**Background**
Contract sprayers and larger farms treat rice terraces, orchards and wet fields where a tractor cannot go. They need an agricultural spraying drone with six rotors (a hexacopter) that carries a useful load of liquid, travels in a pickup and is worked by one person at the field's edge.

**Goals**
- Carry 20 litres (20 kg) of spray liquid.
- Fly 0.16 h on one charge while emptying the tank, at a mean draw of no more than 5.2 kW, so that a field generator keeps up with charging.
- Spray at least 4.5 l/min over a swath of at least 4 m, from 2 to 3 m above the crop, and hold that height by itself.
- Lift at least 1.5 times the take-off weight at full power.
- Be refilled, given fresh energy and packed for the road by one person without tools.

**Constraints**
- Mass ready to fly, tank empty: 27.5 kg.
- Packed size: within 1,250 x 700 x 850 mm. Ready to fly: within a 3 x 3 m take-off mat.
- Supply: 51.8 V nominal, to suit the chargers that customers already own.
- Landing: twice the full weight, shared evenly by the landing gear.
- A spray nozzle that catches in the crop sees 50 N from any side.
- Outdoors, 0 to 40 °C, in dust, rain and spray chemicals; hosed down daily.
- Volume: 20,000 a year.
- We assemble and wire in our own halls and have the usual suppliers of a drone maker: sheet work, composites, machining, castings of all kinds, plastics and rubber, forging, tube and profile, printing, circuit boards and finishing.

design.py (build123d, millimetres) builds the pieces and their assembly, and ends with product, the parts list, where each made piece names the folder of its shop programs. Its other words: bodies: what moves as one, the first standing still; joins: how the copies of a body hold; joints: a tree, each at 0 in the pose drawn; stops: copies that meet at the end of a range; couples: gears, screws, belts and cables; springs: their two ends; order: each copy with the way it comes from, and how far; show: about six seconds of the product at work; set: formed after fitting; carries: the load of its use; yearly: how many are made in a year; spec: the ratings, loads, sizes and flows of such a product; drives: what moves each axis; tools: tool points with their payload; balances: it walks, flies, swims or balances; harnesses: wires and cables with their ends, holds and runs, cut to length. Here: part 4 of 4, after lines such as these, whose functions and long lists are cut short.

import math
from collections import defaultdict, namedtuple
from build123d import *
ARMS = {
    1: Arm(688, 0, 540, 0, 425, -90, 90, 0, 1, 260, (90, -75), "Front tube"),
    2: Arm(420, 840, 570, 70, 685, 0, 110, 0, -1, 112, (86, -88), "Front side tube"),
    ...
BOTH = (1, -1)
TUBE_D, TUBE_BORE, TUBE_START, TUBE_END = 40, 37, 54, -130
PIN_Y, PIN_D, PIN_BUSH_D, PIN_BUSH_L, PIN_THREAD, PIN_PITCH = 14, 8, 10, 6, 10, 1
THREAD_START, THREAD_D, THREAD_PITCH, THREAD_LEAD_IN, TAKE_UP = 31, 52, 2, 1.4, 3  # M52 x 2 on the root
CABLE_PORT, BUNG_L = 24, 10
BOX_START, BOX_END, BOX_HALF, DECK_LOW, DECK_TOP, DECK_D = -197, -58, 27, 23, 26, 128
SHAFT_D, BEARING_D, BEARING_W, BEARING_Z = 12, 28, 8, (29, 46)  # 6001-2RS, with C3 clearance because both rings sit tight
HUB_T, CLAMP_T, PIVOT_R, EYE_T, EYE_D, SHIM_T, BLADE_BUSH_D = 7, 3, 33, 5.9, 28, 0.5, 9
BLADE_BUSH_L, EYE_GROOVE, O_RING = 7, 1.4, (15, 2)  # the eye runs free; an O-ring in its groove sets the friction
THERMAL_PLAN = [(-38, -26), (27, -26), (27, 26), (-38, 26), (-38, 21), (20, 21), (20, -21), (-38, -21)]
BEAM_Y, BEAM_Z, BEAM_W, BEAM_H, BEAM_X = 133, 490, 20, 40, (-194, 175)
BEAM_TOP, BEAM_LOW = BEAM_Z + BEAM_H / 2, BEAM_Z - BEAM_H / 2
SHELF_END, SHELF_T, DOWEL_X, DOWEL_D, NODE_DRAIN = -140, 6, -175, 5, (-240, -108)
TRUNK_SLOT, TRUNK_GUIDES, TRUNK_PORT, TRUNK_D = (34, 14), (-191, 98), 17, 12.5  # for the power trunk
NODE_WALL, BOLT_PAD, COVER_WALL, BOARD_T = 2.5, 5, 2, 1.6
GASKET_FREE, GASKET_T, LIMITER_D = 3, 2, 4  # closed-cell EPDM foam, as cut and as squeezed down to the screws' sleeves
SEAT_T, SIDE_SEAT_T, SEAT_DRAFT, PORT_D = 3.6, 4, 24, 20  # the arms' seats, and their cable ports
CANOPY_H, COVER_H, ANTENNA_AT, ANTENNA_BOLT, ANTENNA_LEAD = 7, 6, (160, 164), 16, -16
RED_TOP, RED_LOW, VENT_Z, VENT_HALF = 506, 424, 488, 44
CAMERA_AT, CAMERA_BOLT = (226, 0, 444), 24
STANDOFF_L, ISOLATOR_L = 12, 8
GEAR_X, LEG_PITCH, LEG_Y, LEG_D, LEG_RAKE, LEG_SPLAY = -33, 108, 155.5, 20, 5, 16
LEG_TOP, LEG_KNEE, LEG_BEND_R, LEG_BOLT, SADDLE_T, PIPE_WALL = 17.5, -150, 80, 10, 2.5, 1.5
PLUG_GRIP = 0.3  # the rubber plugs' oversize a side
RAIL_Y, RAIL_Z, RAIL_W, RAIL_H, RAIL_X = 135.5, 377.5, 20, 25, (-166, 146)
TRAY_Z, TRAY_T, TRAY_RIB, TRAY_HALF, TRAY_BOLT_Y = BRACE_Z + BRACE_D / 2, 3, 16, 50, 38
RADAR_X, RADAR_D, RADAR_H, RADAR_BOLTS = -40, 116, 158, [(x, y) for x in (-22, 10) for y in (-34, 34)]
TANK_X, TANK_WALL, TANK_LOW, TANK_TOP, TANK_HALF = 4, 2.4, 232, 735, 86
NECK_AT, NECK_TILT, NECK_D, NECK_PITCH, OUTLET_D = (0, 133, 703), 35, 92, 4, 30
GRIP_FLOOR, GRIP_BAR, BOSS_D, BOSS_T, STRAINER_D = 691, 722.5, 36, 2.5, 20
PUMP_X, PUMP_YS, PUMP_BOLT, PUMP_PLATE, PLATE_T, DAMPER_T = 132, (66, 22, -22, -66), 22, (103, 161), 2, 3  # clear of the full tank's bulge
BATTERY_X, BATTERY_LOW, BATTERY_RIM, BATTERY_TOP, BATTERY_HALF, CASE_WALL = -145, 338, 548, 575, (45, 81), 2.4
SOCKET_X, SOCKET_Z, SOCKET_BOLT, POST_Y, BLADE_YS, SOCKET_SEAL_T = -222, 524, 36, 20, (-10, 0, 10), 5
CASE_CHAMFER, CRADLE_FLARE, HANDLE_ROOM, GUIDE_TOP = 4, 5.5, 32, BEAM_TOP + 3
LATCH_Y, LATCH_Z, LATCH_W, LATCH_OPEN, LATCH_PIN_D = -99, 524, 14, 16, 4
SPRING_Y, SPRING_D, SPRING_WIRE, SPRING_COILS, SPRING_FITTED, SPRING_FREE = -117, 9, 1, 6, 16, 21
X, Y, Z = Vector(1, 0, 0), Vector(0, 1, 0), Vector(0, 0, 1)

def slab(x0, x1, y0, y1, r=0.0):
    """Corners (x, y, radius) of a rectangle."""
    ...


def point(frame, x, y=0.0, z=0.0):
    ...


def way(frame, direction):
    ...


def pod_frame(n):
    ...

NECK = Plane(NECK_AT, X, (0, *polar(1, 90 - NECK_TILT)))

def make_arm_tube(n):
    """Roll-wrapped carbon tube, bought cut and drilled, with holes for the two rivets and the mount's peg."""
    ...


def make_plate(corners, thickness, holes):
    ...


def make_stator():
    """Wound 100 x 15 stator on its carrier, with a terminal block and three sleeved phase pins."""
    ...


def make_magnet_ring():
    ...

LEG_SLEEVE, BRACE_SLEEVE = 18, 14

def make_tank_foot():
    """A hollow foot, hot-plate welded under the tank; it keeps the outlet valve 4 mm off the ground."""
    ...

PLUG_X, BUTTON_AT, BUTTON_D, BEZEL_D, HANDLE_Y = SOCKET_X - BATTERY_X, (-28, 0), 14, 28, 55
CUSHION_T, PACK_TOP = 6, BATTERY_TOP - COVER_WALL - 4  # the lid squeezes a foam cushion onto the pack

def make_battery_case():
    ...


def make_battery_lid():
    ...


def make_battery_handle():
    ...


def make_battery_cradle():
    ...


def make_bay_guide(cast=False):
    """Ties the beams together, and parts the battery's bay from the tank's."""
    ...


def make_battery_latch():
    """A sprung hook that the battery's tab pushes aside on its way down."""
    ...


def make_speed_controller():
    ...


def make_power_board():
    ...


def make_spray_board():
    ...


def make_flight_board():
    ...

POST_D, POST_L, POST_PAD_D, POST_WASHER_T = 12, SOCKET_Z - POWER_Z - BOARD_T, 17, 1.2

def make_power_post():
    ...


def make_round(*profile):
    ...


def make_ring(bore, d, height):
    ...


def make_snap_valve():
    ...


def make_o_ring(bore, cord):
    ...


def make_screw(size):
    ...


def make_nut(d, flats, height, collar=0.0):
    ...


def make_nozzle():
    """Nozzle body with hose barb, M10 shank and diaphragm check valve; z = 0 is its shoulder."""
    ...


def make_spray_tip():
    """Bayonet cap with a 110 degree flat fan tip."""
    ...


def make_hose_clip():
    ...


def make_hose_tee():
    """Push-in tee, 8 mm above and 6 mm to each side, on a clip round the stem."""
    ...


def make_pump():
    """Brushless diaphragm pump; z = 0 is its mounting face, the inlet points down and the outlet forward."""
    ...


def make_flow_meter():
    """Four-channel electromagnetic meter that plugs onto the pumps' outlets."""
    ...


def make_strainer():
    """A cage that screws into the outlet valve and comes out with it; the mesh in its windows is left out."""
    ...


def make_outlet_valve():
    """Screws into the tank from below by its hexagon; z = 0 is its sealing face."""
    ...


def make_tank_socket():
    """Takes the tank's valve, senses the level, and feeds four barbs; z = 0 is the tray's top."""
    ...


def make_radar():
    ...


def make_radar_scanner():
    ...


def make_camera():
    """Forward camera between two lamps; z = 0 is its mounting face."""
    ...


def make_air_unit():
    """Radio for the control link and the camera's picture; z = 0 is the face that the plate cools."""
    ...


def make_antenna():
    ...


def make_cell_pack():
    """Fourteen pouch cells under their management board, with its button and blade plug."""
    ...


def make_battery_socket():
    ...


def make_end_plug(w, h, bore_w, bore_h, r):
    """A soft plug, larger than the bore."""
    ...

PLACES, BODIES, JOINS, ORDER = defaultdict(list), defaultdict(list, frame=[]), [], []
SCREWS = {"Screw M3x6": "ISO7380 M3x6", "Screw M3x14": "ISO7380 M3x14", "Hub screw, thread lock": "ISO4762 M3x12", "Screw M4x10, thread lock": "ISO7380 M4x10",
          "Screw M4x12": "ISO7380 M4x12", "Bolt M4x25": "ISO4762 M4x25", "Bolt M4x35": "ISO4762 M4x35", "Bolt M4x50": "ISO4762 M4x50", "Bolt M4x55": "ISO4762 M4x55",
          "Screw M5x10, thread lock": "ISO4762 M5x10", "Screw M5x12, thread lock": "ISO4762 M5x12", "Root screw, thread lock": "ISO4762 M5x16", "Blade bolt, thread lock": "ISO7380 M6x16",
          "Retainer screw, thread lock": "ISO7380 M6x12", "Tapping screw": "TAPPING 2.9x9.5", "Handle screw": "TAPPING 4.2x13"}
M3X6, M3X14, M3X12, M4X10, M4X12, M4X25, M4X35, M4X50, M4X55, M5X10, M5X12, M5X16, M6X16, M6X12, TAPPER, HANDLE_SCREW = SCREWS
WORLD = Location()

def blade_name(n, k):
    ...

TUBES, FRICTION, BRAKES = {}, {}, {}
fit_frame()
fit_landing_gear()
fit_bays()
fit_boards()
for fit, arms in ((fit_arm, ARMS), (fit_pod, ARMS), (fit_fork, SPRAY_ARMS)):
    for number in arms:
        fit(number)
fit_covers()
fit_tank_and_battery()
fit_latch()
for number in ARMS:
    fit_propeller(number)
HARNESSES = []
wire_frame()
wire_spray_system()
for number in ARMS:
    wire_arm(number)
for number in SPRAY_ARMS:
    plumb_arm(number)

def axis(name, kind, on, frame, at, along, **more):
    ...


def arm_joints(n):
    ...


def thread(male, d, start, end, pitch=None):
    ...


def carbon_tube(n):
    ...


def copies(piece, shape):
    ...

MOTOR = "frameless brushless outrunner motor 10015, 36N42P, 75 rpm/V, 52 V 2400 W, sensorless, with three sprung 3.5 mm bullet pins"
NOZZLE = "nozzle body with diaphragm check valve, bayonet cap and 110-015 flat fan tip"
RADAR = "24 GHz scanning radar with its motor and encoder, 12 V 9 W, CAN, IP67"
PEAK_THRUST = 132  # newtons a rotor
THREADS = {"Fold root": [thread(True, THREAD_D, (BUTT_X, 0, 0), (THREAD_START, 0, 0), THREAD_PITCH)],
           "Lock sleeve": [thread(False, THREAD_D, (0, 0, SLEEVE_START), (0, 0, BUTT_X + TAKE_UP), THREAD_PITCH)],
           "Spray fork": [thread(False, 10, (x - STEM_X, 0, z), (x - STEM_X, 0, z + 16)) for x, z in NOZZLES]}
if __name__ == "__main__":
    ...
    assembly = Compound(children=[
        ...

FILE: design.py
        *copies("Tank foot", make_tank_foot()),  # Tank foot
        *copies("Battery case", make_battery_case()),  # Battery case
        *copies("Battery lid", make_battery_lid()),  # Battery lid
        *copies("Battery handle", make_battery_handle()),  # Battery handle
        *copies("Battery cradle", make_battery_cradle()),  # Battery cradle
        *copies("Bay guide", make_bay_guide()),  # Bay guide
        *copies("Battery latch", make_battery_latch()),  # Battery latch
        *copies("Power post", make_power_post()),  # Power post
        *copies("Speed controller", make_speed_controller()),  # Speed controller
        *copies("Power board", make_power_board()),  # Power board
        *copies("Spray board", make_spray_board()),  # Spray board
        *copies("Flight board", make_flight_board()),  # Flight board
        *copies("Front tube", make_arm_tube(1)),  # Front tube
        *copies("Front side tube", make_arm_tube(2)),  # Front side tube
        *copies("Rear left tube", make_arm_tube(3)),  # Rear left tube
        *copies("Rear tube", make_arm_tube(4)),  # Rear tube
        *copies("Rear right tube", make_arm_tube(5)),  # Rear right tube
        *copies("Fold bush", make_ring(PIN_D, PIN_BUSH_D, PIN_BUSH_L)),  # Fold bush
        *copies("Fold pin, thread lock", make_round((0, -11), (3.45, -11), (3.95, -10.5), (3.95, -5), (5, -5), (5, 0), (6.5, 0), (6.5, 1), (0, 1))),  # Fold pin, thread lock
        *copies("Blind rivet", make_round((0, -7), (2.05, -7), (2.7, -5), (2.05, -4.15), (2.05, 0), (4, 0), (3, 1.2), (0, 1.2))),  # Blind rivet
        *copies("Stator", make_stator()),  # Stator
        *copies("Magnet ring", make_magnet_ring()),  # Magnet ring
        *copies("Bearing outer ring", make_ring(17.2, BEARING_D, BEARING_W)),  # Bearing outer ring
        *copies("Bearing inner ring", make_ring(SHAFT_D, 17.1, BEARING_W)),  # Bearing inner ring
        *copies("Shaft retainer", make_ring(6.4, 16, 1.6)),  # Shaft retainer
        *copies("Thermal pad", make_plate(THERMAL_PLAN, 1.25, [])),  # Thermal pad
        *copies("Pivot bush", make_ring(6.1, BLADE_BUSH_D, BLADE_BUSH_L)),  # Pivot bush
        *copies("Friction washer", make_ring(BLADE_BUSH_D + 0.1, 24, SHIM_T)),  # Friction washer
        *copies("Radio aerial", make_round((0, 8), (4, 8), (4, 0), (7, 0), (6, -14), (4.5, -96, 3), (0, -96))),  # Radio aerial
        *copies("Aerial nut", make_nut(8, 13, 4)),  # Aerial nut
        *copies("Nozzle", make_nozzle()),  # Nozzle
        *copies("Spray tip", make_spray_tip()),  # Spray tip
        *copies("Hose tee", make_hose_tee()),  # Hose tee
        *copies("Pump", make_pump()),  # Pump
        *copies("Flow meter", make_flow_meter()),  # Flow meter
        *copies("Tank socket", make_tank_socket()),  # Tank socket
        *copies("Socket sleeve", make_round((9.5, 6), (12.2, 6), (12.2, 20), (11, 20), (7.6, 14), (7.6, 12), (9.5, 10))),  # Socket sleeve
        *copies("Outlet boss", make_round((OUTLET_D / 2, -BOSS_T), (23, -BOSS_T), (23, 0), (BOSS_D / 2, 0), (BOSS_D / 2, 5), (OUTLET_D / 2, 5))),  # Outlet boss
        *copies("Outlet valve", make_outlet_valve()),  # Outlet valve
        *copies("Strainer", make_strainer()),  # Strainer
        *copies("Outlet seal", make_round(*slab(OUTLET_D / 2, 20, -0.5, 1.5))),  # Outlet seal
        *copies("Cap seal", make_round(*slab(NECK_D / 2 - 6, NECK_D / 2 + 0.5, -0.5, 2))),  # Cap seal
        *copies("Radar", make_radar()),  # Radar
        *copies("Radar scanner", make_radar_scanner()),  # Radar scanner
        *copies("Camera", make_camera()),  # Camera
        *copies("Positioning antenna", make_antenna()),  # Positioning antenna
        *copies("Cell pack", make_cell_pack()),  # Cell pack
        *copies("Battery socket", make_battery_socket()),  # Battery socket
        *copies("Grommet", make_round((4, -2), (7, -2), (8.2, 0), (7, 0), (7, NODE_WALL), (8.2, NODE_WALL), (7, NODE_WALL + 2), (4, NODE_WALL + 2))),  # Grommet
        *copies("Beam plug", make_end_plug(BEAM_W, BEAM_H, 15, 30, 2)),  # Beam plug
        *copies("Rail plug", make_end_plug(RAIL_W, RAIL_H, RAIL_W - 2 * PIPE_WALL, RAIL_H - 2 * PIPE_WALL, 0.5)),  # Rail plug
        *copies("Standoff", make_ring(3, 4.2, STANDOFF_L)),  # Standoff
        *copies("Board isolator", make_round((0, -6), (1.5, -6), (1.5, 0), (4, 0), (4, ISOLATOR_L), (1.5, ISOLATOR_L), (1.5, 3), (0, 3))),  # Board isolator
        *copies("Air unit", make_air_unit()),  # Air unit
        *copies("Post washer", make_ring(5.3, 15, POST_WASHER_T)),  # Post washer
        *copies("Post spring washer", make_ring(5.3, 11, POST_WASHER_T)),  # Post spring washer
        *copies("Latch spring", make_ring(SPRING_D - 2 * SPRING_WIRE, SPRING_D, SPRING_FITTED)),  # Latch spring
        *copies("Button seal", make_ring(BUTTON_D, BEZEL_D, GASKET_FREE)),  # Button seal
        *copies("Lock nut", make_nut(4, 7, 3.2, 1.8)),  # Lock nut
        *copies("Port grommet", make_round((4.75, -6), (PORT_D / 2 + PLUG_GRIP, -6), (PORT_D / 2 + PLUG_GRIP, 0), (11.5, 0), (11.5, 2), (4.75, 2))),  # Port grommet
        *copies("Tube bung", make_ring(9.5, TUBE_BORE + 1, BUNG_L)),  # Tube bung
        *copies("Trunk guide", make_plate(slab(-15.5, 15.5, -8, 8, 2.5), 6, [(0, 0, TRUNK_D)])),  # Trunk guide
        *copies("Trunk grommet", make_ring(TRUNK_D, TRUNK_PORT + 2 * PLUG_GRIP, 6)),  # Trunk grommet
        *copies("Shelf washer", make_ring(5.3, 10, 1)),  # Shelf washer
        *copies("Dowel", make_round(*slab(0, DOWEL_D / 2, 0, 10))),  # Dowel
        *copies("Drain valve", make_snap_valve()),  # Drain valve
        *copies("Leg plug", make_round((0, -5), (LEG_D / 2 - PIPE_WALL + PLUG_GRIP, -5), (LEG_D / 2 - PIPE_WALL + PLUG_GRIP, 0), (LEG_D / 2, 0), (LEG_D / 2 - 1, 1), (0, 1))),  # Leg plug
        *copies("Vent membrane", make_plate(slab(-VENT_HALF - 4, VENT_HALF + 4, -8, 8, 3), 0.4, [])),  # Vent membrane
        *copies("Hose clip", make_hose_clip()),  # Hose clip
        *copies("Short crush sleeve", make_ring(4.2, 6, RAIL_W - PIPE_WALL)),  # Short crush sleeve
        *copies("Long crush sleeve", make_ring(4.2, 6, RAIL_H - PIPE_WALL)),  # Long crush sleeve
        *copies("Leg sleeve", make_ring(4.2, 6, LEG_SLEEVE)),  # Leg sleeve
        *copies("Brace sleeve", make_ring(4.2, 6, BRACE_SLEEVE)),  # Brace sleeve
        *copies("Housing sleeve", make_ring(4.2, 6, 3 + GASKET_T)),  # Housing sleeve
        *copies("Canopy sleeve", make_ring(3.2, LIMITER_D, CANOPY_H + GASKET_T)),  # Canopy sleeve
        *copies("Cover sleeve", make_ring(3.2, LIMITER_D, COVER_H + GASKET_T)),  # Cover sleeve
        *copies("Bearing spacer", make_ring(SHAFT_D + 0.1, 16, BEARING_Z[1] - BEARING_Z[0] - BEARING_W)),  # Bearing spacer
        *copies("Blade O-ring", make_o_ring(*O_RING)),  # Blade O-ring
        *copies("Cap vent", make_snap_valve()),  # Cap vent
        *copies("Cell cushion", make_plate(slab(0, 30, -35, 35, 2), CUSHION_T, [])),  # Cell cushion
        *copies("Latch pin", make_ring(2.4, LATCH_PIN_D, 22)),  # Latch pin
        *copies(M3X6, make_screw(SCREWS[M3X6])),  # Screw M3x6
        *copies(M3X14, make_screw(SCREWS[M3X14])),  # Screw M3x14
        *copies(M3X12, make_screw(SCREWS[M3X12])),  # Hub screw, thread lock
        *copies(M4X10, make_screw(SCREWS[M4X10])),  # Screw M4x10, thread lock
        *copies(M4X12, make_screw(SCREWS[M4X12])),  # Screw M4x12
        *copies(M4X25, make_screw(SCREWS[M4X25])),  # Bolt M4x25
        *copies(M4X35, make_screw(SCREWS[M4X35])),  # Bolt M4x35
        *copies(M4X50, make_screw(SCREWS[M4X50])),  # Bolt M4x50
        *copies(M4X55, make_screw(SCREWS[M4X55])),  # Bolt M4x55
        *copies(M5X10, make_screw(SCREWS[M5X10])),  # Screw M5x10, thread lock
        *copies(M5X12, make_screw(SCREWS[M5X12])),  # Screw M5x12, thread lock
        *copies(M5X16, make_screw(SCREWS[M5X16])),  # Root screw, thread lock
        *copies(M6X16, make_screw(SCREWS[M6X16])),  # Blade bolt, thread lock
        *copies(M6X12, make_screw(SCREWS[M6X12])),  # Retainer screw, thread lock
        *copies(TAPPER, make_screw(SCREWS[TAPPER])),  # Tapping screw
        *copies(HANDLE_SCREW, make_screw(SCREWS[HANDLE_SCREW])),  # Handle screw
    ])

product = {
    "name": "Agricultural spraying hexacopter drone, 20 litres",
    "yearly": 20000,
    "pieces": {name: {**piece, **({"threads": THREADS[name]} if name in THREADS else {})} for name, piece in {
        "Front node": {"folder": "front_node", "material": "aluminium A380", "finish": "#565d66 paint"},
        "Rear node": {"folder": "rear_node", "material": "aluminium A380", "finish": "#3c4046 paint"},
        "Canopy": {"folder": "canopy", "material": "ASA", "finish": "#69727d plastic"},
        "Nose fairing": {"folder": "nose_fairing", "material": "ASA", "finish": "#69727d plastic"},
        "Rear cover": {"folder": "rear_cover", "material": "ASA", "finish": "#34373b plastic"},
        "Front gasket": {"folder": "front_gasket", "material": "foam", "finish": "black rubber"},
        "Rear gasket": {"folder": "rear_gasket", "material": "foam", "finish": "black rubber"},
        "Avionics gasket": {"folder": "avionics_gasket", "material": "foam", "finish": "black rubber"},
        "Battery gasket": {"folder": "battery_gasket", "material": "foam", "finish": "black rubber"},
        "Socket seal": {"folder": "socket_seal", "material": "foam", "finish": "black rubber"},
        "Side beam": {"folder": "side_beam", "material": "aluminium 6061-T6", "finish": "#5d646b paint"},
        "Side rail": {"folder": "side_rail", "material": "aluminium 6061-T6", "finish": "#70777e paint"},
        "Avionics plate": {"folder": "avionics_plate", "material": "aluminium 5052-H32", "finish": "#e2504a paint"},
        "Avionics housing": {"folder": "avionics_housing", "material": "ASA", "finish": "#e2504a plastic"},
        "Leg": {"folder": "leg", "material": "aluminium 6061-T6", "finish": "#8b939b paint"},
        "Skid": {"folder": "skid", "material": "aluminium 6061-T6", "finish": "#4a4f55 paint"},
        "Cross brace": {"folder": "cross_brace", "material": "aluminium 6061-T6", "finish": "#8b939b paint"},
        "Leg saddle": {"folder": "leg_saddle", "material": "PA6-GF30", "finish": "#34373b plastic"},
        "Skid tee half A": {"folder": "skid_tee_half_a", "material": "PA6-GF30", "finish": "#70777e plastic"},
        "Skid tee half B": {"folder": "skid_tee_half_b", "material": "PA6-GF30", "finish": "#70777e plastic"},
        "Brace tee half A": {"folder": "brace_tee_half_a", "material": "PA6-GF30", "finish": "#70777e plastic"},
        "Brace tee half B": {"folder": "brace_tee_half_b", "material": "PA6-GF30", "finish": "#70777e plastic"},
        "Foot": {"folder": "foot", "material": "rubber EPDM", "finish": "black rubber"},
        "Tray": {"folder": "tray", "material": "PA6-GF30", "finish": "#34373b plastic"},
        "Pump plate": {"folder": "pump_plate", "material": "aluminium 5052-H32", "finish": "black paint"},
        "Pump damper": {"folder": "pump_damper", "material": "rubber EPDM", "finish": "black rubber"},
        "Fold root": {"folder": "fold_root", "material": "aluminium A380", "finish": "#3c4046 paint"},
        "Fold knuckle": {"folder": "fold_knuckle", "material": "aluminium A380", "finish": "#3c4046 paint"},
        "Lock sleeve": {"folder": "lock_sleeve", "material": "PA6-GF30", "finish": "#34373b plastic"},
        **{f"Fold brake {arm.fold}": {"folder": f"fold_brake_{arm.fold}", "material": "TPU", "finish": "black rubber"} for arm in ARMS.values()},
        "Motor mount": {"folder": "motor_mount", "material": "aluminium A380", "finish": "#565d66 paint"},
        "Mount cap": {"folder": "mount_cap", "material": "aluminium A380", "finish": "#3c4046 paint"},
        "Pod shell": {"folder": "pod_shell", "material": "PC", "finish": "#34373b plastic"},
        "Lamp lens": {"folder": "lamp_lens", "material": "PC", "finish": "#ff2a20 clear"},
        "Light pipe": {"folder": "light_pipe", "material": "acrylic", "finish": "clear"},
        "Phase grommet": {"folder": "phase_grommet", "material": "silicone", "finish": "black rubber"},
        "Deck seal": {"folder": "deck_seal", "material": "foam", "finish": "black rubber"},
        "Stator base": {"folder": "stator_base", "material": "aluminium A380", "finish": "aluminium"},
        "Motor bell": {"folder": "motor_bell", "material": "aluminium A380", "finish": "#9aa1a8 paint"},
        "Motor shaft": {"folder": "motor_shaft", "material": "stainless steel 304", "finish": "stainless steel"},
        "Propeller hub": {"folder": "propeller_hub", "material": "aluminium 7075-T6", "finish": "aluminium"},
        "Clamp plate": {"folder": "clamp_plate", "material": "aluminium 6061-T6", "finish": "aluminium"},
        "Propeller blade CCW": {"folder": "propeller_blade_ccw", "material": "PA6-GF30", "finish": "#6d747c plastic"},
        "Propeller blade CW": {"folder": "propeller_blade_cw", "material": "PA6-GF30", "finish": "#6d747c plastic"},
        "Stem socket": {"folder": "stem_socket", "material": "PA6-GF30", "finish": "#34373b plastic"},
        "Drop stem": {"folder": "drop_stem", "material": "aluminium 6061-T6", "finish": "#8b939b paint"},
        "Spray fork": {"folder": "spray_fork", "material": "PA6-GF30", "finish": "#9aa1a8 plastic"},
        "Tank": {"folder": "tank", "material": "HDPE", "finish": "#efede0 plastic"},
        "Tank cap": {"folder": "tank_cap", "material": "PP", "finish": "black plastic"},
        "Tank foot": {"folder": "tank_foot", "material": "HDPE", "finish": "black plastic"},
        "Battery case": {"folder": "battery_case", "material": "PC-ABS V0", "finish": "black plastic"},
        "Battery lid": {"folder": "battery_lid", "material": "PC-ABS V0", "finish": "#55554e plastic"},
        "Battery handle": {"folder": "battery_handle", "material": "PA6-GF30", "finish": "black plastic"},
        "Battery cradle": {"folder": "battery_cradle", "material": "PA6-GF30", "finish": "#34373b plastic"},
        "Bay guide": {"folder": "bay_guide", "material": "PA6-GF30", "finish": "#34373b plastic"},
        "Battery latch": {"folder": "battery_latch", "material": "PA6-GF30", "finish": "black plastic"},
        "Latch spring": {"folder": "latch_spring", "material": "stainless steel 304", "finish": "stainless steel"},
        "Power post": {"folder": "power_post", "material": "brass C360", "finish": "brass"},
        "Speed controller": {"folder": "speed_controller", "material": "FR4", "finish": "green"},
        "Power board": {"folder": "power_board", "material": "FR4", "finish": "green"},
        "Spray board": {"folder": "spray_board", "material": "FR4", "finish": "green"},
        "Flight board": {"folder": "flight_board", "material": "FR4", "finish": "green"},
        "Front tube": carbon_tube(1),
        "Front side tube": carbon_tube(2),
        "Rear left tube": carbon_tube(3),
        "Rear tube": carbon_tube(4),
        "Rear right tube": carbon_tube(5),
        "Fold bush": {"bought": "PTFE-lined wrapped bronze bush 8x10x6", "finish": "brass", "material": "phosphor bronze", "grams": 1.2},
        "Fold pin, thread lock": {"bought": "low-head dog-point screw M10 x 1 x 5, point 8 x 6, A2", "finish": "stainless steel", "material": "stainless steel 304", "grams": 6, "threads": [thread(True, PIN_THREAD, (0, 0, 0), (0, 0, -5), PIN_PITCH)]},
        "Blind rivet": {"bought": "sealed blind rivet 4x8, A2", "finish": "stainless steel", "material": "stainless steel 304", "grams": 1, "set": True},
        "Stator": {"bought": MOTOR, "finish": "copper", "material": "electrical steel M270-35A", "grams": 370},
        "Magnet ring": {"bought": MOTOR, "finish": "black paint", "material": "mild steel S235", "grams": 190},
        "Bearing outer ring": {"bought": "BEARING 6001", "clearance": "C3"},
        "Bearing inner ring": {"bought": "BEARING 6001", "clearance": "C3"},
        "Shaft retainer": {"bought": "washer 6.4x16x1.6, A2", "finish": "stainless steel", "material": "stainless steel 304", "grams": 2},
        "Thermal pad": {"bought": "self-adhesive thermal pad 1.25 mm, 5 W/mK, die-cut", "finish": "grey rubber", "material": "silicone", "grams": 3},
        "Potting": {"bought": "clear two-part silicone potting resin", "finish": "clear", "material": "silicone", "grams": 42},
        "Phase socket": {"bought": "gold-plated 3.5 mm bullet socket for boards, 50 A", "finish": "brass", "material": "brass C360", "grams": 0.7},
        "Pivot bush": {"bought": "spacer sleeve 6.1x9x7, A2", "finish": "stainless steel", "material": "stainless steel 304", "grams": 2},
        "Friction washer": {"bought": "PTFE thrust washer 9x24x0.5", "finish": "white plastic", "material": "PTFE", "grams": 0.4},
        "Radio aerial": {"bought": "2.4 and 5.8 GHz whip aerial with M8 bulkhead stud and SMA lead", "finish": "black plastic", "material": "TPE", "grams": 14, "threads": [thread(True, 8, (0, 0, 0), (0, 0, 8), 1.25)]},
        "Aerial nut": {"bought": "ISO4035 M8"},
        "Nozzle": {"bought": NOZZLE, "finish": "#d9dad6 plastic", "material": "acetal (POM)", "grams": 18, "threads": [thread(True, 10, (0, 0, 0), (0, 0, 16))]},
        "Spray tip": {"bought": NOZZLE, "finish": "#c9c4bd plastic", "material": "acetal (POM)", "grams": 7},
        "Hose tee": {"bought": "push-in reducing tee 8-6-6 on a 22 mm pipe clip", "finish": "#d9dad6 plastic", "material": "acetal (POM)", "grams": 9},
        "Pump": {"bought": "brushless diaphragm pump with driver, 52 V 25 W, 1.5 l/min, 4 bar, IP67", "finish": "black plastic", "material": "PP", "grams": 260, "threads": [*[thread(False, 4, (s * PUMP_BOLT, 0, 0), (s * PUMP_BOLT, 0, -8)) for s in BOTH], thread(False, 4, (22, 0, -58), (12, 0, -58))]},
        "Flow meter": {"bought": "four-channel electromagnetic flow meter, 12 V 2 W, CAN, IP67", "finish": "black plastic", "material": "PP", "grams": 210},
        "Tank socket": {"bought": "dry-break socket with four barbs and a 12 V level sensor", "finish": "black plastic", "material": "PP", "grams": 45},
        "Socket sleeve": {"bought": "lip sealing sleeve 16x24x14, FKM", "finish": "black rubber", "material": "rubber FKM", "grams": 5},
        "Outlet boss": {"bought": "spin-weld tank boss M30 x 1.5", "finish": "#efede0 plastic", "material": "HDPE", "grams": 4, "threads": [thread(False, OUTLET_D, (0, 0, -BOSS_T), (0, 0, 5), 1.5)]},
        "Outlet valve": {"bought": "dry-break outlet valve, M30 x 1.5", "finish": "black plastic", "material": "PP", "grams": 22, "threads": [thread(True, OUTLET_D, (0, 0, 0), (0, 0, 9), 1.5), thread(False, STRAINER_D, (0, 0, 9), (0, 0, 1), 1.5)]},
        "Strainer": {"bought": "50-mesh suction strainer, M20 x 1.5", "finish": "stainless steel", "material": "PP", "grams": 12, "threads": [thread(True, STRAINER_D, (0, 0, 0), (0, 0, -7), 1.5)]},
        "Outlet seal": {"bought": "flat seal 30x40x2, FKM", "finish": "black rubber", "material": "rubber FKM", "grams": 2},
        "Cap seal": {"bought": "flat seal 80x93x2.5, EPDM", "finish": "black rubber", "material": "rubber EPDM", "grams": 4},
        "Radar": {"bought": RADAR, "finish": "#c8cacb plastic", "material": "PC", "grams": 380, "threads": [thread(False, 4, (x, y, 0), (x, y, -11)) for x, y in RADAR_BOLTS]},
        "Radar scanner": {"bought": RADAR, "finish": "green plastic", "material": "PC", "grams": 190},
        "Camera": {"bought": "forward USB camera with two lamps, 5 V 4 W, IP67", "finish": "black plastic", "material": "PC", "grams": 45, "threads": [thread(False, 3, (0, s * CAMERA_BOLT, 0), (0, s * CAMERA_BOLT, -8)) for s in BOTH]},
        "Positioning antenna": {"bought": "active RTK GNSS helix antenna, 3.3 V, SMA socket", "finish": "#56677d plastic", "material": "ASA", "grams": 45, "threads": [thread(False, 3, (s * ANTENNA_BOLT, 0, 0), (s * ANTENNA_BOLT, 0, 8)) for s in BOTH]},
        "Cell pack": {"bought": "14S lithium polymer battery 51.8 V 18 Ah with BMS protection, thermistor, 250 A fuse, precharge and sealed power switch", "finish": "#8d9399 plastic", "material": "PP", "grams": 5850},
        "Battery socket": {"bought": "panel-mount blade battery connector 60 V 250 A with flange seal and data lead", "finish": "black plastic", "material": "PBT-GF30 V0", "grams": 70, "threads": [thread(False, 3, (0, s * SOCKET_BOLT, 16), (0, s * SOCKET_BOLT, 11)) for s in BOTH]},
        "Grommet": {"bought": "cable grommet 8x14x2.5", "finish": "black rubber", "material": "rubber EPDM", "grams": 1},
        "Beam plug": {"bought": "soft end plug 40x20", "finish": "black rubber", "material": "rubber EPDM", "grams": 3},
        "Rail plug": {"bought": "soft end plug 25x20", "finish": "black rubber", "material": "rubber EPDM", "grams": 2},
        "Standoff": {"bought": "STANDOFF M3x12"},
        "Board isolator": {"bought": "silicone gel vibration mount 8x8, M3 male and female", "finish": "grey rubber", "material": "silicone", "grams": 1.2, "threads": [thread(True, 3, (0, 0, 0), (0, 0, -6)), thread(False, 3, (0, 0, ISOLATOR_L), (0, 0, 3))]},
        "Air unit": {"bought": "2.4 and 5.8 GHz digital video and control link with H.264 encoder and current-limited USB camera port, 12 V 5 W", "finish": "black paint", "material": "aluminium 6061-T6", "grams": 40},
        "Post washer": {"bought": "washer ISO 7093 5.3x15x1.2, tinned brass", "finish": "zinc steel", "material": "brass C260", "grams": 1.6},
        "Post spring washer": {"bought": "conical spring washer DIN 6796 5.3x11x1.2, free height 1.55", "finish": "stainless steel", "material": "stainless spring steel 301", "grams": 0.7},
        "Button seal": {"bought": "closed-cell foam washer 14x28x3", "finish": "black rubber", "material": "foam", "grams": 0.3},
        "Lock nut": {"bought": "ISO10511 M4"},
        "Port grommet": {"bought": "split push-in cable grommet 9.5, for a 20 mm hole", "finish": "black rubber", "material": "rubber EPDM", "grams": 3},
        "Tube bung": {"bought": "split cable bung 9.5x38x10", "finish": "black rubber", "material": "foam", "grams": 2},
        "Trunk guide": {"bought": "foam cable spacer 31x16x6", "finish": "black rubber", "material": "foam", "grams": 0.5},
        "Trunk grommet": {"bought": "split push-in cable grommet 12.5, for a 17 mm hole", "finish": "black rubber", "material": "rubber EPDM", "grams": 1},
        "Shelf washer": {"bought": "ISO7089 M5", "finish": "stainless steel"},
        "Dowel": {"bought": "ISO2338 5x10", "finish": "stainless steel"},
        "Drain valve": {"bought": "snap-in umbrella drain valve for an 8 mm hole", "finish": "black rubber", "material": "rubber EPDM", "grams": 1},
        "Leg plug": {"bought": "soft end plug 20", "finish": "black rubber", "material": "rubber EPDM", "grams": 1},
        "Vent membrane": {"bought": "self-adhesive hydrophobic polyester vent membrane 96x16", "finish": "black plastic", "material": "PET", "grams": 0.5},
        "Hose clip": {"bought": "self-adhesive hose clip 8", "finish": "black plastic", "material": "PA6", "grams": 0.7},
        "Short crush sleeve": {"bought": "spacer sleeve 4.2x6x18.5, A2", "finish": "stainless steel", "material": "stainless steel 304", "grams": 2},
        "Long crush sleeve": {"bought": "spacer sleeve 4.2x6x23.5, A2", "finish": "stainless steel", "material": "stainless steel 304", "grams": 2.7},
        "Leg sleeve": {"bought": "spacer sleeve 4.2x6x18, A2", "finish": "stainless steel", "material": "stainless steel 304", "grams": 2},
        "Brace sleeve": {"bought": "spacer sleeve 4.2x6x14, A2", "finish": "stainless steel", "material": "stainless steel 304", "grams": 1.6},
        "Housing sleeve": {"bought": "spacer sleeve 4.2x6x5, A2", "finish": "stainless steel", "material": "stainless steel 304", "grams": 0.6},
        "Canopy sleeve": {"bought": "spacer sleeve 3.2x4x9, A2", "finish": "stainless steel", "material": "stainless steel 304", "grams": 0.3},
        "Cover sleeve": {"bought": "spacer sleeve 3.2x4x8, A2", "finish": "stainless steel", "material": "stainless steel 304", "grams": 0.3},
        "Bearing spacer": {"bought": "spacer sleeve 12.1x16x9, A2", "finish": "stainless steel", "material": "stainless steel 304", "grams": 6},
        "Blade O-ring": {"bought": "ORING 15x2", "finish": "black rubber", "material": "rubber EPDM"},
        "Cap vent": {"bought": "snap-in tank breather valve for an 8 mm hole, 10 l/min at 5 mbar", "finish": "black rubber", "material": "rubber EPDM", "grams": 1},
        "Cell cushion": {"bought": "self-adhesive foam pad 70x30x6", "finish": "black rubber", "material": "foam", "grams": 1},
        "Latch pin": {"bought": "spring pin ISO 8752 4x22, A2", "finish": "stainless steel", "material": "stainless spring steel 301", "grams": 1.3},
        **{name: {"bought": size, "finish": "stainless steel"} for name, size in SCREWS.items()},
    }.items()},
    "bodies": dict(BODIES),
    "joins": JOINS,
    "joints": [
        *[joint for n in ARMS for joint in arm_joints(n)],
        axis("radar scanner", "hinge", "frame", WORLD, (RADAR_X, 0, TRAY_Z - 26), Z),
        axis("latch", "hinge", "frame", WORLD, (BATTERY_X, LATCH_Y, LATCH_Z), X, range=[0, LATCH_OPEN]),
        axis("battery", "slide", "frame", WORLD, (BATTERY_X, 0, BEAM_TOP), Z, range=[0, 260], loose=True, after={"latch": LATCH_OPEN}),
        axis("tank", "slide", "frame", WORLD, (TANK_X, 0, BEAM_TOP), Z, range=[0, 450], loose=True),
        axis("tank cap", "screw", "tank", Pos(X=TANK_X) * NECK.location, (0, 0, 0), Z, pitch=NECK_PITCH, range=[0, 1260], comes_out=True),
    ],
    "stops": [*[{"joint": f"fold {n}", "at": at, "between": [f"Fold knuckle-{n}", other]} for n in ARMS for at, other in ((0, f"Fold root-{n}"), (ARMS[n].fold, BRAKES[n]))],
              *[{"joint": "latch", "at": at, "between": ["Battery latch-1", "Bay guide-1"]} for at in (0, LATCH_OPEN)]],
    # each sleeve rides on its knuckle, and the root's thread leads it
    "couples": [{"follows": f"sleeve {n}.slide", "drive": f"sleeve {n}.turn", "ratio": THREAD_PITCH / 360, "between": [f"Lock sleeve-{n}", f"Fold root-{n}"]} for n in ARMS],
    "springs": [{"copy": "Latch spring-1", "from": ["frame", [BATTERY_X, SPRING_Y, GUIDE_TOP]], "to": ["latch", [BATTERY_X, SPRING_Y, GUIDE_TOP + SPRING_FITTED]]}],
    # 75 rpm/V is 0.127 N m/A: 32 A without end, 47 A at peak. A propeller asks 3.1 N m in loaded hover and 5.3 at full lift.
    # The radar's torque and speed are estimates
    "drives": [*[{"joint": f"rotor {n}", "by": [f"Stator-{n}", f"Magnet ring-{n}"], "rated": 4, "peak": 6, "speed": 3100 * 6} for n in ARMS],
               {"joint": "radar scanner", "by": ["Radar-1", "Radar scanner-1"], "rated": 0.03, "peak": 0.08, "speed": 900 * 6}],
    "tools": [{"on": "Tank-1", "at": [TANK_X, 0, TANK_LOW], "payload_kg": 20}],
    "balances": True,  # it flies
    "harnesses": HARNESSES,
    "order": ORDER,
    "show": [{"move": {blade_name(n, k): -ARMS[n].blades[k] for n in ARMS for k in (0, 1)}, "seconds": 1.5},
             {"light": True, "seconds": 0.5},
             {"move": {**{f"rotor {n}": 1800 for n in ARMS}, "radar scanner": 720}, "seconds": 4, "steady": True}],
    "carries": [{"on": ["Tank-1"], "newtons": 196}],
    "spec": {"size": [None, None, 732], "grams": 27500, "volts": 51.8, "watts": 5200, "run_hours": 0.16, "use": "outdoor", "celsius": [0, 40], "rpm": 2400,
             "loads": [{"on": f"Motor mount-{n}", "newtons": PEAK_THRUST, "way": list(way(pod_frame(n), Z)), "at": list(point(pod_frame(n), 0, 0, DECK_TOP))} for n in (1, 2, 3, 4)],
             "flows": [{"of": "water", "bar": 0.05, "in": [TANK_X, 0, 600], "out": [TANK_X, 0, TANK_LOW - 15], "bore": 6}]},
}
